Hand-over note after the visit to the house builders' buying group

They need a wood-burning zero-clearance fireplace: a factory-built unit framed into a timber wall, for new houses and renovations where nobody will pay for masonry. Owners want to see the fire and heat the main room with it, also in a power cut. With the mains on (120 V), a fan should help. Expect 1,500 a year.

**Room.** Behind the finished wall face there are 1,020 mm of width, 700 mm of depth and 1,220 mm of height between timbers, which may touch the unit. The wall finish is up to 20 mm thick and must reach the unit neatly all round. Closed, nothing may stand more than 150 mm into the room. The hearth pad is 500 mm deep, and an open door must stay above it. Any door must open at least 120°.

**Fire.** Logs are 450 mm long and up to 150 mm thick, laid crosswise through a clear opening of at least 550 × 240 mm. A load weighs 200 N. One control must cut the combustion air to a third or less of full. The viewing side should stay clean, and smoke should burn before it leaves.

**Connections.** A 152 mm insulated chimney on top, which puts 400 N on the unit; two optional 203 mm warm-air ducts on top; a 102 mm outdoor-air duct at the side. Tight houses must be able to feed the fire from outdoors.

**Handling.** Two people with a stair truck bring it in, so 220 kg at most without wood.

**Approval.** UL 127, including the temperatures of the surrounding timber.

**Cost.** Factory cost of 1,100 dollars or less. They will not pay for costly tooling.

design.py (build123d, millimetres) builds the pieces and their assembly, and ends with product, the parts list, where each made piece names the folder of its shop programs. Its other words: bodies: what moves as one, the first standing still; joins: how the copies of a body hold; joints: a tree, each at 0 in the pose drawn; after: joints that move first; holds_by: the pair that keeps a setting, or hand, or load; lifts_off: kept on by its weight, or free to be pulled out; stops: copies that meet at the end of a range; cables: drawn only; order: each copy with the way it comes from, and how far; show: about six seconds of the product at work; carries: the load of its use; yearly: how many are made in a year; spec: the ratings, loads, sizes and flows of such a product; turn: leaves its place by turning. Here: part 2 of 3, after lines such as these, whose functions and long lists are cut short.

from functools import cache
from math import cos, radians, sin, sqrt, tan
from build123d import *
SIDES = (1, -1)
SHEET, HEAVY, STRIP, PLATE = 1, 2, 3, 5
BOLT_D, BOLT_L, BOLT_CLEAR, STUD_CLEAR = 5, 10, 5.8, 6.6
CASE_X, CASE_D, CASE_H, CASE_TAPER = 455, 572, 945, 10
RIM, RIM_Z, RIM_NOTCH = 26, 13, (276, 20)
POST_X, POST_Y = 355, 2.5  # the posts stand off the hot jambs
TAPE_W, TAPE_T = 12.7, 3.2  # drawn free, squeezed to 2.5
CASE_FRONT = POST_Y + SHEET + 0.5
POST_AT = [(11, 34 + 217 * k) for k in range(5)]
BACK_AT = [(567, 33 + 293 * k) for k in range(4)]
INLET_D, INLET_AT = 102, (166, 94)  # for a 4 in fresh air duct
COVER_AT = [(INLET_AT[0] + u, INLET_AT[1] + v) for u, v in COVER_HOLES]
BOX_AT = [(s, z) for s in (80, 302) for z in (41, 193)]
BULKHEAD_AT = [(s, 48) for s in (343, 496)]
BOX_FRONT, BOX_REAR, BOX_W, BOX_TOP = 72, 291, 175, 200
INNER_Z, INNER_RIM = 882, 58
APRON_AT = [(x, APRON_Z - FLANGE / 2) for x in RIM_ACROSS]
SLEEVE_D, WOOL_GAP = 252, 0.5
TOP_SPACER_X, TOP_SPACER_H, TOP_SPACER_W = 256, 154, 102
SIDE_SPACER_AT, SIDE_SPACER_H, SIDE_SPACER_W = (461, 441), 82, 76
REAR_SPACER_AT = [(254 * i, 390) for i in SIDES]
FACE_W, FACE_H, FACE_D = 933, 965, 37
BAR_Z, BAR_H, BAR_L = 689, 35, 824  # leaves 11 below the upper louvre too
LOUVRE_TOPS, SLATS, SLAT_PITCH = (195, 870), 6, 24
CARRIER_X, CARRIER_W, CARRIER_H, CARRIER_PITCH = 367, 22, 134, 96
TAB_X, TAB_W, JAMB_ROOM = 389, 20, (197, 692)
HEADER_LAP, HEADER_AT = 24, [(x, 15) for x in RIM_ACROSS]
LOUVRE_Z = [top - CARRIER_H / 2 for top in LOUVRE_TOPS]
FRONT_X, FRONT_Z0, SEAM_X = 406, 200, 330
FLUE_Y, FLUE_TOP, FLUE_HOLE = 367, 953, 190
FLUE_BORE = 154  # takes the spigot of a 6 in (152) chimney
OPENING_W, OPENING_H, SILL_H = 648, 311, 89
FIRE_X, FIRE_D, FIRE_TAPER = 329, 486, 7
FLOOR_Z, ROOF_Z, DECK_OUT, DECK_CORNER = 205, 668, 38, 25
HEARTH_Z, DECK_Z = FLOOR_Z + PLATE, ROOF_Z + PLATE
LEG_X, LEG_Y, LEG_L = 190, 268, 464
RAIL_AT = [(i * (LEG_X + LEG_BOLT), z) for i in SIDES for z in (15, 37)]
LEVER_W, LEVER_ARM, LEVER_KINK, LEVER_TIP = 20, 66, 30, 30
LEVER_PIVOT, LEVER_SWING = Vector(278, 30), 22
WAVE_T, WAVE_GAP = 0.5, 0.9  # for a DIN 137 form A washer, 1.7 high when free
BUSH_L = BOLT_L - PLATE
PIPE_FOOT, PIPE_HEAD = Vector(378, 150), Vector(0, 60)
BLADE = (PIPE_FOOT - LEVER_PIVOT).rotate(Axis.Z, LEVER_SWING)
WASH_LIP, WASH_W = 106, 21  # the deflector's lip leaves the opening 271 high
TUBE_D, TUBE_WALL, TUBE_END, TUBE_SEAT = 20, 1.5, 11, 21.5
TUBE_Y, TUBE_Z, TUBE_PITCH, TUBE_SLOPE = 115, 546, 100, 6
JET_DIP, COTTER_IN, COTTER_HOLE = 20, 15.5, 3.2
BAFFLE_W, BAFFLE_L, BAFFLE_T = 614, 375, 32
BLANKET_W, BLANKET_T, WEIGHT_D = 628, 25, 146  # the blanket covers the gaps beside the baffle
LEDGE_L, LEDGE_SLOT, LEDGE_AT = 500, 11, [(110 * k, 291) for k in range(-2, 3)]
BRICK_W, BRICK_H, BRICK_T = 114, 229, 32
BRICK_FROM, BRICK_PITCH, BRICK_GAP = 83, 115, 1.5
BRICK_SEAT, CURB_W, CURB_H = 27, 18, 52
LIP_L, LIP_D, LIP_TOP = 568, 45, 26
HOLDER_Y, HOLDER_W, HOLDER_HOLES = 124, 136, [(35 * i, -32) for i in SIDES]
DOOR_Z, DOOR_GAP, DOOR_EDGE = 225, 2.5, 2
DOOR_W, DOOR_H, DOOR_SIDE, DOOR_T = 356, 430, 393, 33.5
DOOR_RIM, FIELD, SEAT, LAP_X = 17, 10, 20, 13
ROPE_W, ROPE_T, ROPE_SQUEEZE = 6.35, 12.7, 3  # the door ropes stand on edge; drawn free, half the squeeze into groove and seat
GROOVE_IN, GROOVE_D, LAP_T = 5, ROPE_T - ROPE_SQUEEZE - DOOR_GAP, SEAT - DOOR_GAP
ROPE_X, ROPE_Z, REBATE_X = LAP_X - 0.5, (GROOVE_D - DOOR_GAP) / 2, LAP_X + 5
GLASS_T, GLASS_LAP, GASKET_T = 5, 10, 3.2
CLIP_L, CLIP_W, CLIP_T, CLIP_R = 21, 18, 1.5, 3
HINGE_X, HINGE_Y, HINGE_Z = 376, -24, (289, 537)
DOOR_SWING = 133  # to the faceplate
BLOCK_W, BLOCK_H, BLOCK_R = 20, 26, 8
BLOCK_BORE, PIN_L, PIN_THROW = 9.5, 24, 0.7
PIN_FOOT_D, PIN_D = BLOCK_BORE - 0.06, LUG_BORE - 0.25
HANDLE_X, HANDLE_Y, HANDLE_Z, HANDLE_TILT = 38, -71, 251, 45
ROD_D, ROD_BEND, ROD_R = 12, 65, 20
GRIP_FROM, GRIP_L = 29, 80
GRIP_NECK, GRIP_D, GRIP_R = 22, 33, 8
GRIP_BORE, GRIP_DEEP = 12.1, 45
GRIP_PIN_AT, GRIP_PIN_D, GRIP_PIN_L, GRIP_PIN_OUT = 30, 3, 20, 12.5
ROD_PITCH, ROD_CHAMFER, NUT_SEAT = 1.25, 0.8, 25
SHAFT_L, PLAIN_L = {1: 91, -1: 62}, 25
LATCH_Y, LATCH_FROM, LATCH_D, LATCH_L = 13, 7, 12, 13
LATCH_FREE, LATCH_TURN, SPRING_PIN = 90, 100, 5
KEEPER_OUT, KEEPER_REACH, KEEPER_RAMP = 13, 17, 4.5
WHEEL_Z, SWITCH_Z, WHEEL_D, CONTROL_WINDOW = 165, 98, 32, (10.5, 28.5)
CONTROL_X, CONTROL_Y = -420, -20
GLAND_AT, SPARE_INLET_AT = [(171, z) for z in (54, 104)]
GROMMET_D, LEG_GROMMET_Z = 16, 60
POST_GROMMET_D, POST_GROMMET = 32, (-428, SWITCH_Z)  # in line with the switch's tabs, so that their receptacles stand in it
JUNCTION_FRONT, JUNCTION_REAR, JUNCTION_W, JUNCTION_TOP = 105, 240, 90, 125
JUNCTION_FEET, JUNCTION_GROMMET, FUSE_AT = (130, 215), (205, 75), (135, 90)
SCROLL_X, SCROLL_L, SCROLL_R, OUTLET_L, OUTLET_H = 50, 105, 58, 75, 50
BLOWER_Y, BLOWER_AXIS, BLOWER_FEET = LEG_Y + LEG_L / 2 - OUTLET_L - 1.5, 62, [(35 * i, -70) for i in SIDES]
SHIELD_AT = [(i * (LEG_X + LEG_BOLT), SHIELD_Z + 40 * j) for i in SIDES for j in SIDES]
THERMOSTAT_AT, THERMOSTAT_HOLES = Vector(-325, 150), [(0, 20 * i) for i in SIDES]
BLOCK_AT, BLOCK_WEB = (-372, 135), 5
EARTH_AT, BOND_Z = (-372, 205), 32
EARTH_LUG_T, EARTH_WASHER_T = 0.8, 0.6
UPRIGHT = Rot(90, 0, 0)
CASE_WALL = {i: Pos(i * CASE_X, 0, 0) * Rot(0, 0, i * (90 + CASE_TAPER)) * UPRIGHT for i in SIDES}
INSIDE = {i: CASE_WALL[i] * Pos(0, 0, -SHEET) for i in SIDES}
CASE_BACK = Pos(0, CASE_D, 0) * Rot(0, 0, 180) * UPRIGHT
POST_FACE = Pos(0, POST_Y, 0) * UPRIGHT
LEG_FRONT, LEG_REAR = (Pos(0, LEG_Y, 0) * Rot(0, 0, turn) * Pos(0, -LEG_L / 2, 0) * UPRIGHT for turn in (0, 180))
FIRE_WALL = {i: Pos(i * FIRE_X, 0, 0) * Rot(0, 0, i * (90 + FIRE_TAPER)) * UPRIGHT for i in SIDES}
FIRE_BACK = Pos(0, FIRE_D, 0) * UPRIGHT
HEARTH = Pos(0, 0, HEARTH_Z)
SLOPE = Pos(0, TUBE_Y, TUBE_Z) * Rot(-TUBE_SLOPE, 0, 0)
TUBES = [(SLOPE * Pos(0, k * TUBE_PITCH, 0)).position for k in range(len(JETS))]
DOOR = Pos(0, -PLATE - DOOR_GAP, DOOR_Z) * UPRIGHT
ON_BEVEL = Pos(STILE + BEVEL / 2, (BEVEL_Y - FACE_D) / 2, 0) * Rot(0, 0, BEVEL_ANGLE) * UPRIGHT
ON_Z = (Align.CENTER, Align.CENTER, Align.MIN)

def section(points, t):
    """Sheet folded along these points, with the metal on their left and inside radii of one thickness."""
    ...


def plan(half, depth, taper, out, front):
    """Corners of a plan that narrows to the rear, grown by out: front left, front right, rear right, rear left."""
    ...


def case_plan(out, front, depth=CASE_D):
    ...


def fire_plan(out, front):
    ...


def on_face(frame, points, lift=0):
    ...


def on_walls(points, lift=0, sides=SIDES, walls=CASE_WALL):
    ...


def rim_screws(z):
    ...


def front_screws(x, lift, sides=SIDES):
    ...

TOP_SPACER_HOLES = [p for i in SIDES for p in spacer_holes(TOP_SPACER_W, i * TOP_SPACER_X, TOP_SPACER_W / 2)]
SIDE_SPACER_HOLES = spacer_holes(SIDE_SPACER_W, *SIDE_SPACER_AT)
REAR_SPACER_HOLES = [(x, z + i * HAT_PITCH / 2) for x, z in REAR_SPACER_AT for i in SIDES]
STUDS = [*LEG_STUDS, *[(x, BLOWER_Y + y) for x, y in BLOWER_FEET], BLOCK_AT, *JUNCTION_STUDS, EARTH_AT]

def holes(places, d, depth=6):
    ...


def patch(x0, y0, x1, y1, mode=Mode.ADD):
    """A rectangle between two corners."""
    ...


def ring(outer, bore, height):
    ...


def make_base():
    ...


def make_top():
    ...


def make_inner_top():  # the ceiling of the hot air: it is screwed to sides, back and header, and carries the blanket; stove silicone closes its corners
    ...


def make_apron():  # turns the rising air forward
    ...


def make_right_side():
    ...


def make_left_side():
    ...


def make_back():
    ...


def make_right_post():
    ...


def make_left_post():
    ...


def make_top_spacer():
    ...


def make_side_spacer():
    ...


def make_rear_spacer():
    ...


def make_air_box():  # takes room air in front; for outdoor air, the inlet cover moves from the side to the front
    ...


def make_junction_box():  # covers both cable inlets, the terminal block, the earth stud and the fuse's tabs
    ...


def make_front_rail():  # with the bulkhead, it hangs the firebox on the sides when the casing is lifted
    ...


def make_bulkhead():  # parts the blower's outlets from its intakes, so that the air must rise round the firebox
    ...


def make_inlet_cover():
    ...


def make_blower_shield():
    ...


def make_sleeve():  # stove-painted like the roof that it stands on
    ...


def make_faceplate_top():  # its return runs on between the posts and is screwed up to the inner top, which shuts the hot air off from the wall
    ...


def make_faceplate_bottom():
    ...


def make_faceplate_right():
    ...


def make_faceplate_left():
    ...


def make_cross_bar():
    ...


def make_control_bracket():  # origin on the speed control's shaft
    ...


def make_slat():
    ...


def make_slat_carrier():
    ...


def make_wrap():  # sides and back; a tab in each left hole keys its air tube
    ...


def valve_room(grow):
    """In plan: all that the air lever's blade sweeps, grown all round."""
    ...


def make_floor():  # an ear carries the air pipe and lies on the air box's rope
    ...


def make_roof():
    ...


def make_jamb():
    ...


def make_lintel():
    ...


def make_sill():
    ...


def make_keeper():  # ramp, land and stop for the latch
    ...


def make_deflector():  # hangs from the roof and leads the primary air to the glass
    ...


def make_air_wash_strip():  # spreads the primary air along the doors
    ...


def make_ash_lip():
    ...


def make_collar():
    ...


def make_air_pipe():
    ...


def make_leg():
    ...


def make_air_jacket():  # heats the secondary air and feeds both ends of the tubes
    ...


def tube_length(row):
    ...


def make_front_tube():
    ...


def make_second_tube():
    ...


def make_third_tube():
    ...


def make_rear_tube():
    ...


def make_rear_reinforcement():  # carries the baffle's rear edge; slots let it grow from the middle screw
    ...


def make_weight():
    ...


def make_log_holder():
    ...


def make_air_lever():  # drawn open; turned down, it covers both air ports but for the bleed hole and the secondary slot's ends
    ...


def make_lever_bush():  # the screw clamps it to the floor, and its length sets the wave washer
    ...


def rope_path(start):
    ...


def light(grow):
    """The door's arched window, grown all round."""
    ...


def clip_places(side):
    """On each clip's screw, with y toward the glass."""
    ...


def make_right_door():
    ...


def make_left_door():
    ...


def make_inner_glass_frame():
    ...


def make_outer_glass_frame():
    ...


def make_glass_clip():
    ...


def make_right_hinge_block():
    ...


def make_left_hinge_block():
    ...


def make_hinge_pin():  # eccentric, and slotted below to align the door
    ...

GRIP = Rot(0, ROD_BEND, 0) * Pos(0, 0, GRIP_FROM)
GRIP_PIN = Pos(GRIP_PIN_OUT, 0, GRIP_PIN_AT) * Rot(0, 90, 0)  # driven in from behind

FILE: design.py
def handle(side):
    """The shaft runs back along -z from the bend, and is threaded M12 x 1.25."""
    with BuildPart() as part:
        with BuildLine():
            FilletPolyline((0, 0, -SHAFT_L[side]), (0, 0, 0), (GRIP * Pos(0, 0, GRIP_DEEP)).position, radius=ROD_R)
        with BuildSketch(Plane.XY.offset(-SHAFT_L[side])):
            Circle(ROD_D / 2)
        sweep()
        chamfer([face.edge() for face in part.faces().filter_by(GeomType.PLANE)], ROD_CHAMFER)
        holes([GRIP * GRIP_PIN], GRIP_PIN_D, GRIP_PIN_L)
        if side > 0:
            holes([Pos(0, 0, HANDLE_Y - LATCH_Y) * Rot(0, 0, HANDLE_TILT) * Rot(0, 90, 0)], SPRING_PIN, ROD_D)
    return part.part


def make_right_handle():
    return handle(1)


def make_left_handle():
    return handle(-1)


def make_grip():
    with BuildPart() as part:
        with BuildSketch(Plane.XZ) as profile:
            Polygon((0, 0), (GRIP_NECK / 2, 0), (GRIP_D / 2, GRIP_L), (0, GRIP_L), align=None)
            fillet(profile.vertices().sort_by(Axis.X)[-1], GRIP_R)
        revolve()
        Hole(GRIP_BORE / 2, GRIP_DEEP)
        holes([GRIP_PIN], GRIP_PIN_D, GRIP_PIN_L + 1)
    return part.part


def make_latch():
    with BuildPart() as part:
        Cylinder(LATCH_D / 2, LATCH_L, align=ON_Z)
        chamfer(part.edges().sort_by(Axis.Z)[-1], 1)
        Hole(SPRING_PIN / 2)
    return part.part


# Bought parts


def make_glass():
    with BuildPart() as part:
        extrude(light(GLASS_LAP), GLASS_T / 2, both=True)
    return part.part


def make_glass_gasket():  # drawn free, 0.7 into the seat and the frames
    with BuildPart() as part:
        extrude(light(GLASS_LAP + 2), GLASS_T / 2 + GASKET_T, both=True)
        extrude(light(1), 2 * GLASS_T, both=True, mode=Mode.SUBTRACT)
        add(make_glass(), mode=Mode.SUBTRACT)
    return part.part


def rope(start):
    with BuildPart() as part:
        extrude(rope_path(start), ROPE_T / 2, both=True)
    return part.part


def make_right_rope():
    return rope(REBATE_X)


def make_left_rope():  # its ends wrap flat round the lip, to close on the right rope and the right door
    end = -ROPE_X - ROPE_W
    with BuildPart() as part:
        add(rope(end))
        with BuildSketch():
            add(rope_path(end))
            patch(end, 0, -ROPE_X, DOOR_H, Mode.INTERSECT)
        extrude(amount=ROPE_Z - SEAT - 1)
    return part.part


def make_box_rope():  # lies flat between air box and floor, drawn free; its ends part where the lever passes
    with BuildPart() as part:
        with BuildSketch():
            add(valve_room(2 + ROPE_T))
            add(valve_room(2), mode=Mode.SUBTRACT)
            with BuildSketch(mode=Mode.SUBTRACT):
                Polygon(LEVER_PIVOT, PIPE_FOOT, LEVER_PIVOT + BLADE, align=None)
                offset(amount=LEVER_W / 2 + 1)
        extrude(amount=ROPE_W)
    return part.part


def block(length, width, height):
    with BuildPart() as part:
        Box(length, width, height, align=ON_Z)
    return part.part


def make_meeting_rope():
    return block(ROPE_W, DOOR_H - 2 * GROOVE_IN, ROPE_T)


def make_jamb_tape():
    return block(TAPE_W, JAMB_ROOM[1] - JAMB_ROOM[0] - 2, TAPE_T)


def make_brick():
    return block(BRICK_W, BRICK_H, BRICK_T)


def make_front_brick():
    return block(HOLDER_W + 4, BRICK_T, BRICK_T)


def slab(side):
    """Half the hearth; a curb holds the feet of the bricks."""
    groove = BRICK_GAP + BRICK_T + 0.5
    with BuildPart() as part:
        for inset, height in ((2, BRICK_SEAT), (groove, CURB_H)):
            with BuildSketch():
                Polygon(*fire_plan(-inset, LIP_D + 2), align=None)
            extrude(amount=height)
        with BuildSketch(Plane.XY.offset(BRICK_T)):
            Polygon(*fire_plan(-groove - CURB_W, 0), align=None)
        extrude(amount=CURB_H, mode=Mode.SUBTRACT)
        Box(HOLDER_W + 6, 2 * HOLDER_Y + 4, 2 * CURB_H, mode=Mode.SUBTRACT)
        split(bisect_by=Plane((side * 0.5, 0, 0), z_dir=(side, 0, 0)))
    return part.part


def make_right_slab():
    return slab(1)


def make_left_slab():
    return slab(-1)


def baffle_layer(width, t):
    with BuildPart() as part:
        with BuildSketch():
            Polygon(*plan(width / 2, BAFFLE_L, FIRE_TAPER, 0, 0), align=None)
        extrude(amount=t)
    return part.part


def make_baffle():
    return baffle_layer(BAFFLE_W, BAFFLE_T)


def make_baffle_blanket():
    return baffle_layer(BLANKET_W, BLANKET_T)


def make_top_blanket():
    with BuildPart() as part:
        with BuildSketch():
            Polygon(*case_plan(-4, CASE_FRONT + 2), align=None)
        extrude(amount=BLANKET_T)
        holes([(0, FLUE_Y)], FLUE_HOLE, BLANKET_T)
    return part.part


def make_sleeve_wool():
    return ring(SLEEVE_D - 2 * (SHEET + WOOL_GAP), FLUE_BORE + 2 * (STRIP + WOOL_GAP), INNER_Z - DECK_Z)


def make_lever_tip():  # drawn free, 0.6 smaller inside than the lever
    with BuildPart() as part:
        with BuildSketch():
            SlotCenterToCenter(2 * LEVER_TIP, LEVER_W + 4, rotation=90)
        extrude(amount=STRIP / 2 + 2, both=True)
        fillet(part.edges().filter_by(Plane.XY), 2)
        with BuildSketch():
            SlotCenterToCenter(2 * LEVER_TIP, LEVER_W - 0.6, rotation=90)
        extrude(amount=STRIP / 2 - 0.3, both=True, mode=Mode.SUBTRACT)
        split(bisect_by=Plane.XZ.offset(12))
    return part.part


def pan_screw(d, length, head_d, head_h, point=0):
    tip = [(0.4, -length), (d / 2, point - length)] if point else [(d / 2 - 0.5, -length), (d / 2, 0.5 - length)]
    with BuildPart() as part:
        with BuildSketch(Plane.XZ) as profile:
            Polygon((0, -length), *tip, (d / 2, 0), (head_d / 2, 0), (head_d / 2, head_h), (0, head_h), align=None)
            fillet(profile.vertices().sort_by_distance((head_d, head_h))[0], head_h / 2)
        revolve()
        with Locations((0, 0, head_h)):
            Box(0.6 * d, 0.6 * d, head_h, mode=Mode.SUBTRACT)
    return part.part


def nut(d, flats, height):
    with BuildPart() as part:
        with BuildSketch():
            RegularPolygon(flats / 2, 6, major_radius=False)
            Circle(d / 2, mode=Mode.SUBTRACT)
        extrude(amount=height)
    return part.part


def make_bolt():
    with BuildPart() as part:
        add(nut(BOLT_D, 8, 3.5))
        with Locations((0, 0, -BOLT_L)):
            Cylinder(BOLT_D / 2, BOLT_L + 3.5, align=ON_Z)
    return part.part


def make_set_screw():
    with BuildPart() as part:
        with Locations((0, 0, -5)):
            Cylinder(2.5, 5, align=ON_Z)
        chamfer(part.edges().sort_by(Axis.Z)[0], 0.6)
        with BuildSketch():
            RegularPolygon(1.25, 6, major_radius=False)
        extrude(amount=-2, mode=Mode.SUBTRACT)
    return part.part


def make_stud():
    with BuildPart() as part:
        Cylinder(2.5, 12, align=ON_Z)
    return part.part


def make_cotter_pin():
    wire, reach = 1.1, TUBE_D / 2 + 2.5
    with BuildPart() as part:
        with BuildSketch(Plane.YZ):
            add(section([(-14, -reach), (0, -reach), (0, reach)], wire))
            patch(0, -reach - 12, wire, reach)
            with Locations((0, reach + 0.5)):
                Circle(3)
                Circle(3 - wire, mode=Mode.SUBTRACT)
        extrude(amount=wire, both=True)
    return part.part


def make_blower():  # two scrolls that draw in at their ends and blow to the rear
    with BuildPart() as part:
        for wall, mode in ((0, Mode.ADD), (2, Mode.SUBTRACT)):
            with BuildSketch(Plane.YZ.offset(SCROLL_X + wall)), Locations((0, BLOWER_AXIS)):
                Circle(SCROLL_R - wall)
                patch(0, SCROLL_R - OUTLET_H + wall, OUTLET_L, SCROLL_R - wall)
            extrude(amount=SCROLL_L - 2 * wall, mode=mode)
        holes([Plane.YZ.location * Pos(0, BLOWER_AXIS, SCROLL_X + SCROLL_L)], 84)
        mirror(about=Plane.YZ)
        with Locations((0, 0, BLOWER_AXIS)):
            Cylinder(40, 2 * SCROLL_X, rotation=(0, 90, 0))
        Box(60, 40, 30, align=ON_Z)
        with Locations((0, -25, 0)):
            Box(96, 114, 2, align=ON_Z)
        holes(BLOWER_FEET, 6)
    return part.part


def make_thermostat():  # 3/4 in disc
    with BuildPart() as part:
        with BuildSketch():
            SlotOverall(50, 28, rotation=90)
        extrude(amount=1)
        Cylinder(12.5, 12, align=ON_Z)
        with Locations((8, 0, 12), (-8, 0, 12)):
            Box(0.8, 6.3, 8, align=ON_Z)
        holes(THERMOSTAT_HOLES, 4.5)
    return part.part


def make_speed_control():
    with BuildPart() as part:
        with Locations((0, 0, -11)):
            Box(40, 26, 20)
        with Locations((0, 0, -1)):
            Cylinder(5, 8, align=ON_Z)
        with Locations((23, 0, -6), (23, 0, -16)):
            Box(6, 4.8, 0.8)
    return part.part


def make_speed_shaft():
    with BuildPart() as part:
        Cylinder(3, 8.5, align=ON_Z)
        with Locations((0, 4.5, 2.5)):
            Box(6, 6, 6, align=ON_Z, mode=Mode.SUBTRACT)
    return part.part

def make_speed_wheel():
    with BuildPart() as part:
        with BuildSketch(Plane.XY.offset(2.5)):
            Circle(WHEEL_D / 2)
            with PolarLocations(WHEEL_D / 2 + 0.5, 24):
                Circle(1.2, mode=Mode.SUBTRACT)
        extrude(amount=6)
        add(make_speed_shaft(), mode=Mode.SUBTRACT)
    return part.part


def make_rocker_switch():
    with BuildPart() as part:
        Box(13, 31, 2, align=ON_Z)
        with BuildSketch(Plane.YZ):
            Polygon((-11, 2), (11, 2), (11, 6), (0, 3), (-11, 3), align=None)
        extrude(amount=4, both=True)
        with Locations((0, 0, -8)):
            Box(*CONTROL_WINDOW, 16)
        with Locations((0, 0, -2.5)):
            Box(4, CONTROL_WINDOW[1] + 0.8, 3)  # barbs
        with Locations((0, 6, -20), (0, -6, -20)):
            Box(6.3, 0.8, 8)
    return part.part


def make_terminal_block():
    with BuildPart() as part:
        Box(22, 44, BLOCK_WEB, align=ON_Z)
        with Locations((0, 16, 0), (0, -16, 0)):
            Box(22, 12, 18, align=ON_Z)
        Hole(2.75)
    return part.part

def make_fuse_holder():
    with BuildPart() as part:
        with BuildSketch(Plane.XZ):
            Polygon((0, -25), (5, -25), (5, -10), (6, -10), (6, 0), (7.5, 0), (7.5, 3), (6, 3), (6, 12), (0, 12), align=None)
        revolve()
        with Locations((0, 3, -28), (0, -3, -28)):
            Box(4.8, 0.8, 6)
    return part.part


def make_earth_lug():
    with BuildPart() as part:
        with BuildSketch():
            Circle(5)
            patch(-2, -17, 2, 0)
        extrude(amount=EARTH_LUG_T)
        with Locations((0, -13, 0)):
            Box(4, 8, 3, align=ON_Z)
        Hole(2.65)
    return part.part


def make_gland():
    with BuildPart() as part:
        add(nut(8, 19, 3.5))
        with BuildSketch(Plane.XZ):
            Polygon((4, -8), (8, -8), (8, 5.5), (10.6, 5.5), (10.6, 19), (7.6, 25), (4, 25), align=None)
        revolve()
    return part.part


def grommet(d, t):
    with BuildPart() as part:
        with BuildSketch(Plane.XZ):
            patch(d / 2 - 3, -2, d / 2 + 3, t + 2)
            patch(d / 2, 0, d, t, Mode.SUBTRACT)
        revolve()
    return part.part


# Places of what repeats
FACE_LEFT = Pos(-FACE_W / 2, 0, 0)
CONTROL = Pos(CONTROL_X, CONTROL_Y, WHEEL_Z)
WHEEL = CONTROL * Rot(0, 90, 0)
SWITCH = FACE_LEFT * ON_BEVEL * Pos(0, SWITCH_Z)
THERMOSTAT = Pos(THERMOSTAT_AT) * Pos(0, 0, FLOOR_Z) * Rot(180, 0, 0)
GLAND = on_walls([GLAND_AT], 0, [-1])[0]
LEVER = Pos(LEVER_PIVOT) * Pos(0, 0, FLOOR_Z - STRIP)
BAFFLE = SLOPE * Pos(0, -TUBE_D / 2, TUBE_D / 2)
TUBE = [Pos(p) * Rot(90 + JET_DIP, 0, 0) for p in TUBES]
LEG = [Pos(i * LEG_X, LEG_Y, 0) * Rot(0, 0, i * 90) * UPRIGHT for i in SIDES]
TURNED = {1: Location(), -1: Rot(0, 180, 0)}
HINGES = [(i, Pos(i * HINGE_X, HINGE_Y, z)) for i in SIDES for z in HINGE_Z]
BLOCKS = [(i, place * Pos(i * PIN_THROW, 0, -BLOCK_H / 2)) for i, place in HINGES]
PANE = [DOOR * Pos(0, 0, (SEAT + FIELD) / 2) * TURNED[i] for i in SIDES]
ROPE = DOOR * Pos(0, 0, ROPE_Z)
CLIPS = [DOOR * place * Pos(0, 0, -SHEET) for i in SIDES for place in clip_places(i)]
HANDLE = {i: Pos(i * HANDLE_X, HANDLE_Y, HANDLE_Z) * UPRIGHT * Rot(0, 0, i * (90 - HANDLE_TILT) - 90) for i in SIDES}
LATCH = Pos(HANDLE_X, LATCH_Y, HANDLE_Z) * Rot(0, 90, 0)
OVERTURN = radians(LATCH_TURN - LATCH_FREE)
KEEPERS = [Pos(HANDLE_X + KEEPER_OUT, 0, HANDLE_Z),  # the second, upside down, stops the lifted handle
           Pos(HANDLE_X - KEEPER_REACH * tan(OVERTURN) - LATCH_D / 2 / cos(OVERTURN), 0, HANDLE_Z) * TURNED[-1]]
BRICK_Z = BRICK_SEAT + BRICK_H / 2
BRICKS = [*[p for k in range(4) for p in on_walls([(BRICK_FROM + BRICK_PITCH * k, BRICK_Z)], -BRICK_GAP - BRICK_T, walls=FIRE_WALL)],
          *on_face(FIRE_BACK, [(BRICK_PITCH * (k - 1.5), BRICK_Z) for k in range(4)], BRICK_GAP)]
FUSE, JUNCTION_EXIT = (place * TURNED[-1] for place in on_walls([FUSE_AT, JUNCTION_GROMMET], -SHEET - JUNCTION_W, [-1], INSIDE))
STUD_PLACES = [*[Pos(x, y) for x, y in STUDS], CONTROL * Pos(0, 0, BOND_Z) * Rot(0, -90, 0) * Rot(0, 0, 90)]  # legs, blower, block, junction box, supply earth, faceplate earth
EARTH_LUGS = [place * Pos(0, 0, SHEET + EARTH_WASHER_T) for place in STUD_PLACES[-2:]]
CLAMPED = [*[HEAVY] * 6, BLOCK_WEB, SHEET, SHEET, *[EARTH_WASHER_T + EARTH_LUG_T] * 2]
STUD_NUTS = [place * Pos(0, 0, SHEET + t + EARTH_WASHER_T) for place, t in zip(STUD_PLACES, CLAMPED)]
SCREWS = {"air box": on_walls(COVER_AT + BOX_AT, 0, [1]),
          "legs": on_face(LEG_FRONT, RAIL_AT, SHEET) + on_face(LEG_REAR, SHIELD_AT, SHEET),
          "apron": on_face(CASE_BACK, APRON_AT),
          "walls": rim_screws(RIM_Z) + on_walls(BACK_AT[:-1]) + on_walls(BULKHEAD_AT, 0, [1]),
          "top": rim_screws(CASE_H - RIM_Z) + on_walls(BACK_AT[-1:]) + on_walls(POST_AT, SHEET),
          "spacers": on_face(Pos(0, 0, CASE_H), TOP_SPACER_HOLES, SHEET) + on_walls(SIDE_SPACER_HOLES, SHEET) + on_face(CASE_BACK, REAR_SPACER_HOLES, SHEET),
          "shield": on_face(LEG_FRONT, SHIELD_AT, SHEET),
          "faceplate": front_screws(TAB_X, SHEET) + on_face(Pos(0, 0, INNER_Z) * TURNED[-1], HEADER_AT, SHEET),
          "louvres": front_screws(CARRIER_X, HEAVY)}


if __name__ == "__main__":
    top_spacer, side_spacer, rear_spacer, slat, carrier = make_top_spacer(), make_side_spacer(), make_rear_spacer(), make_slat(), make_slat_carrier()
    jamb, leg, hinge_pin, grip, clip = make_jamb(), make_leg(), make_hinge_pin(), make_grip(), make_glass_clip()
    keeper, grip_pin, earth_lug, earth_washer = make_keeper(), ring(GRIP_PIN_D, 1.8, GRIP_PIN_L), make_earth_lug(), ring(10, 5.3, EARTH_WASHER_T)
    glass, gasket, inner_frame, outer_frame = make_glass(), make_glass_gasket(), make_inner_glass_frame(), make_outer_glass_frame()
    brick, cotter_pin, set_screw, stud, stud_nut, bolt = make_brick(), make_cotter_pin(), make_set_screw(), make_stud(), nut(5, 8, 4.7), make_bolt()
    casing_screw, firebox_screw = pan_screw(4.2, 9.5, 8, 3.5, 3.4), pan_screw(5, 8, 9.5, 3.7)
    right_block, left_block, jamb_tape = make_right_hinge_block(), make_left_hinge_block(), make_jamb_tape()
    clip_screw, thermostat_screw = (pan_screw(4, length, 8, 3.1) for length in (10, 6))
    assembly = Compound(children=[
        Location() * make_base(),  # Base-1
        Pos(0, 0, CASE_H) * TURNED[-1] * make_top(),  # Top-1
        Pos(0, 0, INNER_Z) * make_inner_top(),  # Inner top-1
        Pos(0, 0, INNER_Z + SHEET) * make_top_blanket(),  # Top blanket-1
        CASE_WALL[1] * make_right_side(),  # Right side-1
        CASE_WALL[-1] * make_left_side(),  # Left side-1
        Location() * make_back(),  # Back-1
        Location() * make_apron(),  # Apron-1
        Location() * make_front_rail(),  # Front rail-1
        Location() * make_bulkhead(),  # Bulkhead-1
        Location() * make_right_post(),  # Right post-1
        Location() * make_left_post(),  # Left post-1
        *[POST_FACE * Pos(i * (FRONT_X - TAPE_W / 2), sum(JAMB_ROOM) / 2) * jamb_tape for i in SIDES],  # Jamb tape
        *[Pos(i * TOP_SPACER_X, TOP_SPACER_W / 2, CASE_H) * top_spacer for i in SIDES],  # Top spacer
        *[place * side_spacer for place in on_walls([SIDE_SPACER_AT])],  # Side spacer
        *[place * rear_spacer for place in on_face(CASE_BACK, REAR_SPACER_AT)],  # Rear spacer
        INSIDE[1] * make_air_box(),  # Air box-1
        Pos(0, 0, BOX_TOP) * make_box_rope(),  # Box rope-1
        INSIDE[1] * Pos(*INLET_AT, -SHEET) * make_inlet_cover(),  # Inlet cover-1
        Pos(0, FLUE_Y, DECK_Z) * make_sleeve(),  # Sleeve-1
        Pos(0, FLUE_Y, DECK_Z) * make_sleeve_wool(),  # Sleeve wool-1
        *[place * casing_screw for group in SCREWS.values() for place in group],  # Casing screw
        Pos(0, 0, FACE_H) * Rot(0, 90, 0) * make_faceplate_top(),  # Faceplate top-1
        Rot(0, -90, 0) * make_faceplate_bottom(),  # Faceplate bottom-1
        Pos(FACE_W / 2, 0, 0) * make_faceplate_right(),  # Faceplate right-1
        FACE_LEFT * make_faceplate_left(),  # Faceplate left-1
        Pos(0, 0, BAR_Z) * make_cross_bar(),  # Cross bar-1
        CONTROL * make_control_bracket(),  # Control bracket-1
        *[Pos(0, POST_Y - HEAVY, top - k * SLAT_PITCH) * slat for top in LOUVRE_TOPS for k in range(SLATS)],  # Slat
        *[POST_FACE * Pos(k * CARRIER_X, z) * carrier for z in LOUVRE_Z for k in (-1, 0, 1)],  # Slat carrier
        Pos(0, 0, FLOOR_Z) * make_floor(),  # Floor-1
        HEARTH * make_wrap(),  # Wrap-1
        Pos(0, 0, ROOF_Z) * make_roof(),  # Roof-1
        *[Pos(i * SEAM_X, -PLATE / 2, FRONT_Z0 + SILL_H + OPENING_H / 2) * UPRIGHT * TURNED[i] * Pos(0, 0, -PLATE / 2) * jamb for i in SIDES],  # Jamb
        Pos(0, 0, FRONT_Z0) * UPRIGHT * make_sill(),  # Sill-1
        Pos(0, 0, FRONT_Z0 + SILL_H + OPENING_H) * UPRIGHT * make_lintel(),  # Lintel-1
        *[place * keeper for place in KEEPERS],  # Keeper
        Pos(0, 0, ROOF_Z) * make_deflector(),  # Deflector-1
        Pos(0, 0, ROOF_Z - WASH_LIP + 2 * WASH_W) * make_air_wash_strip(),  # Air wash strip-1
        HEARTH * make_ash_lip(),  # Ash lip-1
        Pos(0, FLUE_Y, DECK_Z) * make_collar(),  # Collar-1
        HEARTH * Pos(PIPE_FOOT) * make_air_pipe(),  # Air pipe-1
        *[place * leg for place in LEG],  # Leg
        HEARTH * make_air_jacket(),  # Air jacket-1
        HEARTH * FIRE_BACK * make_rear_reinforcement(),  # Rear reinforcement-1
        *[HEARTH * place * firebox_screw for place in on_face(FIRE_BACK, LEDGE_AT, HEAVY)],  # Firebox screw
        TUBE[0] * make_front_tube(),  # Front tube-1
        TUBE[1] * make_second_tube(),  # Second tube-1
        TUBE[2] * make_third_tube(),  # Third tube-1
        TUBE[3] * make_rear_tube(),  # Rear tube-1
        *[place * Pos(tube_length(k) / 2 - COTTER_IN, 0) * cotter_pin for k, place in enumerate(TUBE)],  # Cotter pin
        BAFFLE * make_baffle(),  # Baffle-1
        BAFFLE * Pos(0, 0, BAFFLE_T) * make_baffle_blanket(),  # Baffle blanket-1
        BAFFLE * Pos(0, BAFFLE_L / 2, BAFFLE_T + BLANKET_T) * make_weight(),  # Weight-1
        HEARTH * make_right_slab(),  # Right slab-1
        HEARTH * make_left_slab(),  # Left slab-1
        *[HEARTH * place * brick for place in BRICKS],  # Brick
        HEARTH * Pos(0, LIP_D + BRICK_GAP + BRICK_T / 2) * make_front_brick(),  # Front brick-1
        HEARTH * Pos(0, HOLDER_Y) * make_log_holder(),  # Log holder-1
        *[HEARTH * Pos(x, HOLDER_Y + y, PLATE) * bolt for x, y in HOLDER_HOLES],  # Log holder screw
        LEVER * make_air_lever(),  # Air lever-1
        LEVER * Pos(0, -LEVER_ARM, STRIP / 2) * Rot(0, 0, LEVER_KINK) * make_lever_tip(),  # Lever tip-1
        LEVER * Pos(0, 0, -WAVE_T) * ring(16, 8.4, WAVE_T),  # Wave washer-1
        LEVER * Pos(0, 0, STRIP - BUSH_L) * make_lever_bush(),  # Lever bush-1
        LEVER * Pos(0, 0, STRIP - BUSH_L) * Rot(180, 0, 0) * bolt,  # Lever screw-1
        *[place * right_block for i, place in BLOCKS if i > 0],  # Right hinge block
        *[place * left_block for i, place in BLOCKS if i < 0],  # Left hinge block
        *[place * Rot(0, 0, i * 90) * Pos(0, -PIN_THROW) * hinge_pin for i, place in HINGES],  # Hinge pin
        *[place * Rot(0, -90 * i, 0) * Pos(0, 0, PIN_FOOT_D / 2 + 5) * set_screw for i, place in BLOCKS],  # Set screw
        DOOR * make_right_door(),  # Right door-1
        DOOR * make_left_door(),  # Left door-1
        *[place * glass for place in PANE],  # Glass
        *[place * gasket for place in PANE],  # Glass gasket
        *[DOOR * Pos(0, 0, FIELD - SHEET / 2) * TURNED[i] * inner_frame for i in SIDES],  # Inner glass frame
        *[DOOR * Pos(0, 0, FIELD - SHEET / 2) * TURNED[i] * outer_frame for i in SIDES],  # Outer glass frame
        *[place * clip for place in CLIPS],  # Glass clip
        *[place * Pos(0, 0, -CLIP_T) * Rot(180, 0, 0) * clip_screw for place in CLIPS],  # Clip screw
        ROPE * make_right_rope(),  # Right rope-1
        ROPE * TURNED[-1] * make_left_rope(),  # Left rope-1
        DOOR * Pos(DOOR_EDGE + ROPE_W / 2, DOOR_H / 2, LAP_T - ROPE_Z - ROPE_T / 2) * make_meeting_rope(),  # Meeting rope-1
        HANDLE[1] * make_right_handle(),  # Right handle-1
        HANDLE[-1] * make_left_handle(),  # Left handle-1
        *[HANDLE[i] * GRIP * grip for i in SIDES],  # Grip
        *[HANDLE[i] * GRIP * GRIP_PIN * Pos(0, 0, -GRIP_PIN_L) * grip_pin for i in SIDES],  # Grip pin
        DOOR * Pos(-HANDLE_X, HANDLE_Z - DOOR_Z, FIELD - 6) * nut(12, 18, 6),  # Handle nut-1
        LATCH * Pos(0, 0, -ROD_D / 2) * ring(SPRING_PIN, 3, 26),  # Spring pin-1
        LATCH * Pos(0, 0, LATCH_FROM) * make_latch(),  # Latch-1
        *[place * stud for place in STUD_PLACES],  # Stud
        *[place * stud_nut for place in STUD_NUTS],  # Stud nut

        Pos(0, BLOWER_Y, SHEET) * make_blower(),  # Blower-1
        LEG_FRONT * make_blower_shield(),  # Blower shield-1
        THERMOSTAT * make_thermostat(),  # Thermostat-1
        *[place * thermostat_screw for place in on_face(THERMOSTAT, THERMOSTAT_HOLES, 1)],  # Thermostat screw
        WHEEL * make_speed_control(),  # Speed control-1
        WHEEL * nut(10, 16, 5),  # Control nut-1
        WHEEL * Pos(0, 0, 7) * make_speed_shaft(),  # Speed shaft-1
        WHEEL * Pos(0, 0, 7) * make_speed_wheel(),  # Speed wheel-1
        SWITCH * make_rocker_switch(),  # Rocker switch-1
        Pos(*BLOCK_AT, SHEET) * make_terminal_block(),  # Terminal block-1

        INSIDE[-1] * make_junction_box(),  # Junction box-1
        JUNCTION_EXIT * Pos(0, 0, -SHEET) * grommet(GROMMET_D, SHEET),  # Junction grommet-1
        FUSE * make_fuse_holder(),  # Fuse holder-1
        FUSE * Pos(0, 0, -SHEET - 4) * nut(12, 15, 4),  # Fuse nut-1
        *[place * earth_lug for place in EARTH_LUGS],  # Earth lug
        *[place * Pos(0, 0, -EARTH_WASHER_T) * earth_washer for place in STUD_NUTS + EARTH_LUGS],  # Earth washer
        GLAND * make_gland(),  # Gland-1
        GLAND * Pos(0, 0, -SHEET - 3) * nut(16, 19, 3),  # Gland nut-1
        POST_FACE * Pos(*POST_GROMMET, -SHEET) * grommet(POST_GROMMET_D, SHEET),  # Post grommet-1
        LEG[1] * Pos(0, LEG_GROMMET_Z) * grommet(GROMMET_D, HEAVY),  # Leg grommet-1
    ])


def made(material, finish, *names):
    return {name: {"folder": name.lower().replace(" ", "_"), "material": material, "finish": finish} for name in names}


def unit(what, material, finish, **more):
    return {"bought": what, "material": material, "finish": finish, **more}


def thread(male, d, pitch, start, end):
    return [{"male": male, "d": d, "pitch": pitch, "from": start, "to": end}]


def copies(name, numbers):
    return [f"{name}-{n}" for n in numbers]


def put(what, *path):
    """A step of assembly; the path leads from the place outward."""
    return {"put": [what] if isinstance(what, str) else what, "path": [list(move) for move in path]}


def outward(place, travel):
    return place.z_axis.direction * travel


def driven(group):
    """A step for each face that this group of casing screws goes into."""
    ways = {}
    for n, (key, place) in enumerate([(key, place) for key in SCREWS for place in SCREWS[key]], 1):
        if key == group:
            ways.setdefault(tuple(round(c, 3) for c in outward(place, 12)), []).append(n)
    return [put(copies("Casing screw", numbers), way) for way, numbers in ways.items()]


def nutted(numbers, *path):
    return [put(copies(name, numbers), *path) for name in ("Earth washer", "Stud nut")]


def earthed(lug, stud, *path):
    return [put(f"Earth washer-{len(STUD_NUTS) + lug}", *path), put(f"Earth lug-{lug}", *path), *nutted([stud], *path)]


def wire(colour, *stops, d=2):
    return {"d": d, "finish": f"{colour} rubber", "through": [["frame", *stop] for stop in stops]}


def door_set(n, hand):
    clips = range(6 * n - 5, 6 * n + 1)
    return [f"{hand} door-1", f"{hand} rope-1", *[f"{name}-{n}" for name in ("Glass", "Glass gasket", "Inner glass frame", "Outer glass frame")],
            *copies("Glass clip", clips), *copies("Clip screw", clips)]


def door_steps(n, hand):
    casting, seal, pane, channel, *rest = door_set(n, hand)
    behind = (0, 40, 0)
    neck = HANDLE[SIDES[n - 1]] * GRIP
    return [{"group": f"{hand} handle", "steps": [{"put": [f"{hand} handle-1"]}, put(f"Grip-{n}", outward(neck, 60)), put(f"Grip pin-{n}", outward(neck * GRIP_PIN, 22))]},
            {"put": [casting]}, put(f"@{hand} handle", (0, -80, 0)),  # screwed in
            {"group": f"{hand} pane", "steps": [{"put": [pane]}, {"put": [channel], "in_place": "wound"}]},
            *[put(what, behind) for what in (f"@{hand} pane", rest[:2], rest[2:8], rest[8:], seal)]]


UP, DOWN, FRONT, REAR, RIGHT, LEFT = (Vector(way) for way in [(0, 0, 1), (0, 0, -1), (0, -1, 0), (0, 1, 0), (1, 0, 0), (-1, 0, 0)])
CORD_END = ((GLAND * Pos(0, 0, -20)).position, outward(GLAND, -1))
LIVE, NEUTRAL = (Vector(*BLOCK_AT, 12) + (0, y, 0) for y in (-16, 16))
THERMOSTAT_TABS = [(THERMOSTAT * Pos(x, 0, 20)).position for x in (8, -8)]
SWITCH_TABS = [((SWITCH * Pos(0, y, -24)).position, outward(SWITCH, -1)) for y in (-6, 6)]
CONTROL_TABS = [(WHEEL * Pos(26, 0, z)).position for z in (-6, -16)]
FUSE_TABS = [((FUSE * Pos(0, y, -31)).position, outward(FUSE, -1)) for y in (-3, 3)]
EARTH_TABS = [(place * Pos(0, -17, 1.5)).position for place in EARTH_LUGS]
MOTOR_TABS = [(x, BLOWER_Y - 40, SHEET + BLOWER_AXIS) for x in (10, -10)]
POST_PASS, LEG_PASS = (POST_FACE * Pos(POST_GROMMET)).position, Vector(-LEG_X, LEG_Y, LEG_GROMMET_Z)
BOX_PASS = [((JUNCTION_EXIT * Pos(x, 0)).position, outward(JUNCTION_EXIT, 1)) for x in (-3, 0, 3)]
BOX_CORNER = FUSE.position + RIGHT * 30 + FRONT * 45
TUBE_NAMES = ["Front tube-1", "Second tube-1", "Third tube-1", "Rear tube-1"]
WELDS = {  # gas-tight MIG seams on the firebox, ground flush under the ropes; tacks from behind on faceplate and louvres
    "Floor-1": ["Wrap-1", "Leg-1", "Leg-2", "Sill-1", "Ash lip-1", "Air jacket-1", "Air pipe-1"],
    "Roof-1": ["Wrap-1", "Lintel-1", "Deflector-1", "Collar-1", "Air jacket-1", "Air pipe-1"],
    "Wrap-1": ["Jamb-1", "Jamb-2", "Deflector-1", "Air jacket-1"],
    "Sill-1": ["Keeper-1", "Keeper-2", "Ash lip-1", "Jamb-1", "Jamb-2"],
    "Lintel-1": ["Air wash strip-1", "Jamb-1", "Jamb-2"],
    "Jamb-1": copies("Right hinge block", (1, 2)),
    "Jamb-2": copies("Left hinge block", (1, 2)),
    "Faceplate right-1": ["Faceplate top-1", "Faceplate bottom-1", "Cross bar-1"],
    "Faceplate left-1": ["Faceplate top-1", "Faceplate bottom-1", "Cross bar-1", "Control bracket-1"],
    **{f"Slat carrier-{3 * k + n}": copies("Slat", range(SLATS * k + 1, SLATS * (k + 1) + 1)) for k in (0, 1) for n in (1, 2, 3)}}
PAINT, GALVANISED = "#46474a paint", "zinc steel"
product = {"name": "Wood-burning zero-clearance fireplace", "yearly": 1500, "pieces": {
    **made("galvanised steel DX51D", GALVANISED, "Base", "Top", "Inner top", "Right side", "Left side", "Back", "Right post", "Left post", "Top spacer",
           "Side spacer", "Rear spacer", "Apron", "Front rail", "Bulkhead", "Air box", "Inlet cover", "Junction box", "Blower shield"),
    **made("steel DC01", PAINT, "Faceplate top", "Faceplate bottom", "Faceplate right", "Faceplate left", "Cross bar", "Control bracket", "Slat", "Slat carrier", "Sleeve"),
    **made("mild steel S235", PAINT, "Floor", "Wrap", "Roof", "Jamb", "Sill", "Lintel", "Keeper", "Deflector", "Air wash strip", "Ash lip", "Collar", "Air pipe", "Leg",
           "Air jacket", "Weight", "Log holder", "Right hinge block", "Left hinge block", "Right handle", "Left handle"),
    **made("structural steel S355", PAINT, "Air lever"),
    **made("stainless steel 304", "stainless steel", "Front tube", "Second tube", "Third tube", "Rear tube", "Rear reinforcement", "Inner glass frame", "Outer glass frame", "Glass clip"),
    **made("free-cutting steel 11SMnPb30", "blackened steel", "Hinge pin", "Latch", "Lever bush"),
    **made("cast iron", PAINT, "Right door", "Left door"),
    **made("beech", "black paint", "Grip"),
    "Glass": unit("glass-ceramic pane 5 mm, 760 C, cut to size", "glass", "clear"),
    "Glass gasket": unit("glass fibre felt U gasket, self-adhesive", "glass fibre felt", "black fabric"),
    **{name: unit("glass fibre stove rope 1/4 x 1/2 in", "glass fibre felt", "black fabric") for name in ("Right rope", "Left rope", "Meeting rope", "Box rope")},
    "Jamb tape": unit("glass fibre stove tape 1/8 x 1/2 in, self-adhesive", "glass fibre felt", "black fabric"),
    # Refractories and wool are unpainted, in their own colours; the slabs are cast to order, and the baffle is pressed vermiculite
    "Brick": unit("firebrick 4-1/2 x 9 x 1-1/4 in", "ceramic", "#d9c08f paint", grams=1750),
    "Front brick": unit("firebrick 5-1/2 x 1-1/4 x 1-1/4 in", "ceramic", "#d9c08f paint", grams=300),
    **{f"{hand} slab": unit(f"refractory hearth slab, {hand.lower()}", "ceramic", "#cbbfa6 paint", grams=8800) for hand in ("Right", "Left")},
    "Baffle": unit("vermiculite board 1-1/4 in, cut to size", "ceramic", "#c9b48a paint", grams=4700),
    "Baffle blanket": unit("ceramic fibre blanket 1 in, cut to size", "ceramic fibre", "white fabric", grams=680),
    "Top blanket": unit("mineral wool blanket 1 in, cut to size", "mineral wool", "#c9c2a0 paint", grams=900),
    "Sleeve wool": unit("mineral wool blanket 1-3/4 in, cut to size and rolled", "mineral wool", "#c9c2a0 paint", grams=700),
    "Lever tip": unit("silicone grip for 20 x 3 flat bar", "silicone", "black rubber"),
    "Casing screw": {"bought": "TAPPING 4.2x9.5"},
    "Firebox screw": unit("ISO7045 M5x8", "stainless steel 304", "stainless steel"),
    "Clip screw": {"bought": "ISO7045 M4x10"},
    "Thermostat screw": {"bought": "ISO7045 M4x6"},
    **{name: {"bought": "ISO4017 M5x10"} for name in ("Log holder screw", "Lever screw")},
    "Wave washer": unit("DIN137 M8", "stainless spring steel 301", "stainless steel"),  # form A, 0.5 thick
    "Set screw": {"bought": "ISO4026 M5x5"},
    "Handle nut": {"bought": "ISO4035 M12x1.25"},
    "Control nut": {"bought": "ISO4035 M10x0.75"},
    "Stud": {"bought": "STUD M5x12"},
    "Stud nut": {"bought": "ISO4032 M5"},
    "Gland": {"bought": "GLAND M16"},
    "Gland nut": unit("gland lock nut M16 x 1.5", "brass", "nickel", threads=thread(False, 16, 1.5, (0, 0, 0), (0, 0, 3))),
    "Spring pin": unit("spring pin ISO 8752 5 x 26", "spring steel", "blackened steel"),
    "Grip pin": unit("spring pin ISO 8752 3 x 20", "spring steel", "blackened steel"),
    "Cotter pin": unit("cotter pin 1/8 x 1-1/2 in", "stainless steel 304", "stainless steel", set=True),
    "Blower": unit("twin-wheel blower 120 V 70 W, 150 CFM, with thermal fuse", "steel", GALVANISED, grams=2400),
    "Thermostat": unit("disc thermostat 120 V 10 A, closes at 43 C", "steel", "stainless steel"),
    "Speed control": unit("fan speed control 120 V 2.5 A with off position", "steel", GALVANISED, threads=thread(True, 10, 0.75, (0, 0, -1), (0, 0, 7))),
    "Speed shaft": unit("fan speed control 120 V 2.5 A with off position", "steel", GALVANISED),
    "Speed wheel": unit("thumbwheel knob 32 for a 6 mm D shaft", "PA6", "black plastic"),
    "Rocker switch": unit("snap-in rocker switch 125 V 10 A", "PA6", "black plastic"),
    "Terminal block": unit("ceramic terminal block, 2 poles, 250 V 15 A", "ceramic", "white plastic"),  # glazed porcelain
    "Fuse holder": unit("panel fuse holder 5 x 20, 250 V, with fuse T 2 A", "bakelite", "black plastic", threads=thread(True, 12, 1, (0, 0, 0), (0, 0, -10))),
    "Fuse nut": unit("panel nut M12 x 1", "brass", "nickel", threads=thread(False, 12, 1, (0, 0, 0), (0, 0, 4))),
    "Earth lug": unit("earth ring terminal M5", "copper", "tin"),
    "Earth washer": unit("toothed lock washer DIN 6798 A 5.3", "spring steel", GALVANISED),
    **{f"{name} grommet": unit(f"grommet {d} for {t} mm sheet", "silicone", "black rubber")
       for name, d, t in (("Post", POST_GROMMET_D, SHEET), ("Junction", GROMMET_D, SHEET), ("Leg", GROMMET_D, HEAVY))}},
    "bodies": {"frame": [],
               "right door": door_set(1, "Right"),
               "left door": [*door_set(2, "Left"), "Meeting rope-1", "Left handle-1", "Grip-2", "Grip pin-2", "Handle nut-1"],
               "handle": ["Right handle-1", "Grip-1", "Grip pin-1", "Spring pin-1", "Latch-1"],
               "lever": ["Air lever-1", "Lever tip-1"],
               "wheel": ["Speed shaft-1", "Speed wheel-1"]},
    "joins": [*[[a, b, "weld"] for a in WELDS for b in WELDS[a]],
              # Studs are clinched, spring pins and the knob grip by their own spring; all are drawn at their fitted sizes
              *[[stud, "Base-1", "press"] for stud in copies("Stud", range(1, len(STUDS) + 1))], ["Stud-11", "Control bracket-1", "press"],
              ["Spring pin-1", "Right handle-1", "press"], ["Latch-1", "Spring pin-1", "press"],
              ["Lever tip-1", "Air lever-1", "press"], ["Speed wheel-1", "Speed shaft-1", "press"],
              ["Rocker switch-1", "Faceplate left-1", "snap"],
              ["Right rope-1", "Right door-1", "glue"], ["Left rope-1", "Left door-1", "glue"], ["Meeting rope-1", "Left door-1", "glue"],  # stove silicone, in grooves
              ["Box rope-1", "Air box-1", "glue"], ["Jamb tape-1", "Right post-1", "glue"], ["Jamb tape-2", "Left post-1", "glue"],  # stuck on, then squeezed by the firebox
              ["Glass gasket-1", "Glass-1", "glue"], ["Glass gasket-2", "Glass-2", "glue"],  # the adhesive only serves for fitting, and the clips hold
              ["Grip-1", "Right handle-1", "glue"], ["Grip-2", "Left handle-1", "glue"],  # epoxy beds them, and the pins hold them
              ["Grip pin-1", "Right handle-1", "press"], ["Grip pin-2", "Left handle-1", "press"],
              *[["Baffle-1", bearer, "rests"] for bearer in ("Rear reinforcement-1", *TUBE_NAMES)], ["Baffle blanket-1", "Baffle-1", "rests"],
              ["Weight-1", "Baffle blanket-1", "rests"], ["Top blanket-1", "Inner top-1", "rests"],
              *[[lining, "Floor-1", "rests"] for lining in ("Right slab-1", "Left slab-1", "Front brick-1")],
              *[[f"Brick-{n}", "Right slab-1" if place.position.X > 0 else "Left slab-1", "rests"] for n, place in enumerate(BRICKS, 1)]],
    "joints": [
        {"name": "right door", "type": "hinge", "on": "frame", "moves": "right door", "at": [HINGE_X, HINGE_Y, HINGE_Z[0]], "axis": UP,
         "range": [0, DOOR_SWING], "after": {"latch": LATCH_FREE}, "lifts_off": True},
        {"name": "left door", "type": "hinge", "on": "frame", "moves": "left door", "at": [-HINGE_X, HINGE_Y, HINGE_Z[0]], "axis": DOWN,
         "range": [0, DOOR_SWING], "after": {"latch": LATCH_FREE, "right door": 90}, "lifts_off": True},
        {"name": "latch", "type": "screw", "on": "right door", "moves": "handle", "at": HANDLE[1].position, "axis": FRONT, "pitch": ROD_PITCH,
         "range": [0, LATCH_TURN], "holds_by": ["Latch-1", "Keeper-1"]},  # with the door open it turns freely, and whole turns set the seal
        {"name": "air", "type": "hinge", "on": "frame", "moves": "lever", "at": LEVER.position, "axis": UP,
         "range": [-LEVER_SWING, 0], "holds_by": ["Wave washer-1", "Air lever-1"]},
        {"name": "speed", "type": "hinge", "on": "frame", "moves": "wheel", "at": WHEEL.position, "axis": RIGHT,
         "range": [0, 270], "holds_by": ["Speed control-1", "Speed shaft-1"]}],
    "stops": [{"joint": "latch", "at": 0, "between": ["Latch-1", "Keeper-1"]},
              {"joint": "latch", "at": LATCH_TURN, "between": ["Latch-1", "Keeper-2"]},
              {"joint": "right door", "at": DOOR_SWING, "between": ["Right door-1", "Faceplate right-1"]},
              {"joint": "left door", "at": DOOR_SWING, "between": ["Left door-1", "Faceplate left-1"]},
              *[{"joint": "air", "at": end, "between": ["Air lever-1", "Sill-1"]} for end in (-LEVER_SWING, 0)]],
    "cables": [  # live, fuse, then thermostat or switch, speed control, blower and neutral; 200 C silicone wire with insulated receptacles
        wire("black", ((GLAND * Pos(0, 0, 60)).position, outward(GLAND, -1)), CORD_END, d=8),
        wire("black", CORD_END, (LIVE + LEFT * 11, RIGHT)),
        wire("white", CORD_END, (NEUTRAL + LEFT * 11, RIGHT)),
        wire("green", CORD_END, (EARTH_TABS[0], REAR)),
        wire("green", (EARTH_TABS[0], UP), BOX_PASS[0], (BOX_CORNER + DOWN * 5, FRONT), (POST_PASS + (-2, 0, 3), FRONT), (CONTROL.position + LEFT * 32, UP), (EARTH_TABS[1] + (-15, 0, 15), RIGHT), (EARTH_TABS[1], DOWN)),
        wire("black", FUSE_TABS[0], (LIVE + RIGHT * 11, LEFT)),
        wire("black", FUSE_TABS[1], BOX_PASS[1], (THERMOSTAT_TABS[0], UP)),
        wire("black", SWITCH_TABS[0], (POST_PASS + (3, 0, -3), REAR), (BOX_CORNER + UP * 5, REAR), (THERMOSTAT_TABS[0], UP)),
        wire("red", (THERMOSTAT_TABS[1], DOWN), (BOX_CORNER + UP * 10, FRONT), (POST_PASS + (2, 0, 2), FRONT), (CONTROL_TABS[0], UP)),
        wire("red", SWITCH_TABS[1], (CONTROL_TABS[0], UP)),
        wire("red", (CONTROL_TABS[1], DOWN), (POST_PASS + LEFT * 3, REAR), (BOX_CORNER, REAR), (LEG_PASS + FRONT * 2, RIGHT), (MOTOR_TABS[0], REAR)),
        wire("white", (NEUTRAL + RIGHT * 11, UP), BOX_PASS[2], (LEG_PASS + REAR * 2, RIGHT), (MOTOR_TABS[1], REAR))],
    "order": [
        {"group": "firebox", "steps": [
            {"put": ["Floor-1"]}, put(["Leg-1", "Leg-2"], DOWN * 30), put("Wrap-1", UP * 30),
            {"group": "sill", "steps": [{"put": ["Sill-1"]}, put(["Keeper-1", "Keeper-2"], REAR * 30)]}, put("@sill", FRONT * 40), put("Ash lip-1", UP * 500),
            {"group": "roof", "steps": [{"put": ["Roof-1"]}, put("Deflector-1", DOWN * 30), put("Collar-1", UP * 30)]}, put("@roof", UP * 130),
            {"group": "lintel", "steps": [{"put": ["Lintel-1"]}, put("Air wash strip-1", REAR * 30)]}, put("@lintel", FRONT * 40),
            put(["Jamb-1", "Jamb-2"], FRONT * 30), put(WELDS["Jamb-1"] + WELDS["Jamb-2"], FRONT * 30),
            put("Air jacket-1", REAR * 500), put("Air pipe-1", UP * 760),  # the last welds; the firebox is then leak-tested and painted
            put("Rear reinforcement-1", FRONT * 540), put(copies("Firebox screw", range(1, 6)), FRONT * 12),
            # Each tube comes through the door opening, goes aslant into its right hole, swings in line and slides left onto its tab; the swing is left out
            put(TUBE_NAMES[2:], RIGHT * (TUBE_END + 3), FRONT * 500),
            {"group": "baffle", "steps": [{"put": ["Baffle-1"]}, put("Baffle blanket-1", UP * 80), put("Weight-1", UP * 80)]},
            {**put("@baffle", FRONT.rotate(Axis.X, 25 - TUBE_SLOPE) * 600), "turn": {"at": TUBES[2], "axis": RIGHT, "angle": 25}},
            put(TUBE_NAMES[:2], RIGHT * (TUBE_END + 3), FRONT * 500),
            put(copies("Cotter pin", range(1, 5)), outward(TUBE[0], 40), LEFT * 40, DOWN * 80, FRONT * 500),
            put("Air lever-1", LEFT * 8, REAR * 30, REAR.rotate(Axis.Z, LEVER_KINK) * 50, DOWN * 220),
            *[put(name, DOWN * 220) for name in ("Wave washer-1", "Lever bush-1", "Lever screw-1", "Thermostat-1", copies("Thermostat screw", (1, 2)))],
            put("Lever tip-1", FRONT.rotate(Axis.Z, LEVER_KINK) * 40), put("Leg grommet-1", LEFT * 220),
            put("Front rail-1", FRONT * 120), put("Bulkhead-1", REAR * 220), *driven("legs")]},
        {"group": "base", "steps": [{"put": ["Base-1"]}, put(copies("Stud", range(1, len(STUDS) + 1)), DOWN * 20)]}, {"put": ["@base"]},
        put("Terminal block-1", UP * 40), *nutted([7], UP * 40), *earthed(1, 10, UP * 40),
        {"group": "right side", "steps": [{"put": ["Right side-1"]}, *[put(name, outward(INSIDE[1], -130)) for name in ("Inlet cover-1", "Air box-1")],
                                          *driven("air box"), put("Box rope-1", outward(INSIDE[1], -180))]},
        put("@right side", UP * 40), put("@firebox", UP * 960), *nutted(range(1, 5), UP * 60, FRONT * 520),
        {"group": "left side", "steps": [{"put": ["Left side-1"]}, put("Gland-1", outward(GLAND, 20)), put("Gland nut-1", outward(GLAND, -20))]},
        {"group": "back", "steps": [{"put": ["Back-1"]}, put("Apron-1", FRONT * 40), *driven("apron")]},
        put("@left side", UP * 960), put("@back", UP * 960), *driven("walls"),
        {"group": "junction box", "steps": [{"put": ["Junction box-1"]}, put(["Fuse holder-1", "Junction grommet-1"], outward(FUSE, 40)), put("Fuse nut-1", outward(FUSE, -100))]},
        put("@junction box", UP * 55, RIGHT * 15, FRONT * 320), *nutted((8, 9), UP * 60, RIGHT * 15, FRONT * 300),
        *[put(name, UP * 300) for name in ("Sleeve wool-1", "Sleeve-1", "Inner top-1", "Top blanket-1", "Top-1")],
        *[{"group": f"{hand} post", "steps": [{"put": [f"{hand} post-1"]}, put(f"Jamb tape-{n}", FRONT * 20)]} for n, hand in enumerate(("Right", "Left"), 1)],
        put("@Right post", RIGHT * 120), put("@Left post", LEFT * 120), put("Post grommet-1", FRONT * 90),
        *driven("top"),
        put(["Top spacer-1", "Top spacer-2"], UP * 30), put("Side spacer-1", RIGHT * 100), put("Side spacer-2", LEFT * 100),
        put(["Rear spacer-1", "Rear spacer-2"], REAR * 30), *driven("spacers"),
        put("Blower-1", UP * 65, FRONT * 590), *nutted((5, 6), UP * 65, FRONT * 450),
        put("Blower shield-1", FRONT * 120), *driven("shield"),
        put("Right slab-1", UP * 85, FRONT * 580), put("Left slab-1", UP * 85, FRONT * 580),
        put(copies("Brick", range(9, 13)), UP * 26, FRONT * 260, UP * 28, FRONT * 320),
        put(copies("Brick", range(5, 9)), UP * 26, FRONT * 200, UP * 28, FRONT * 380),
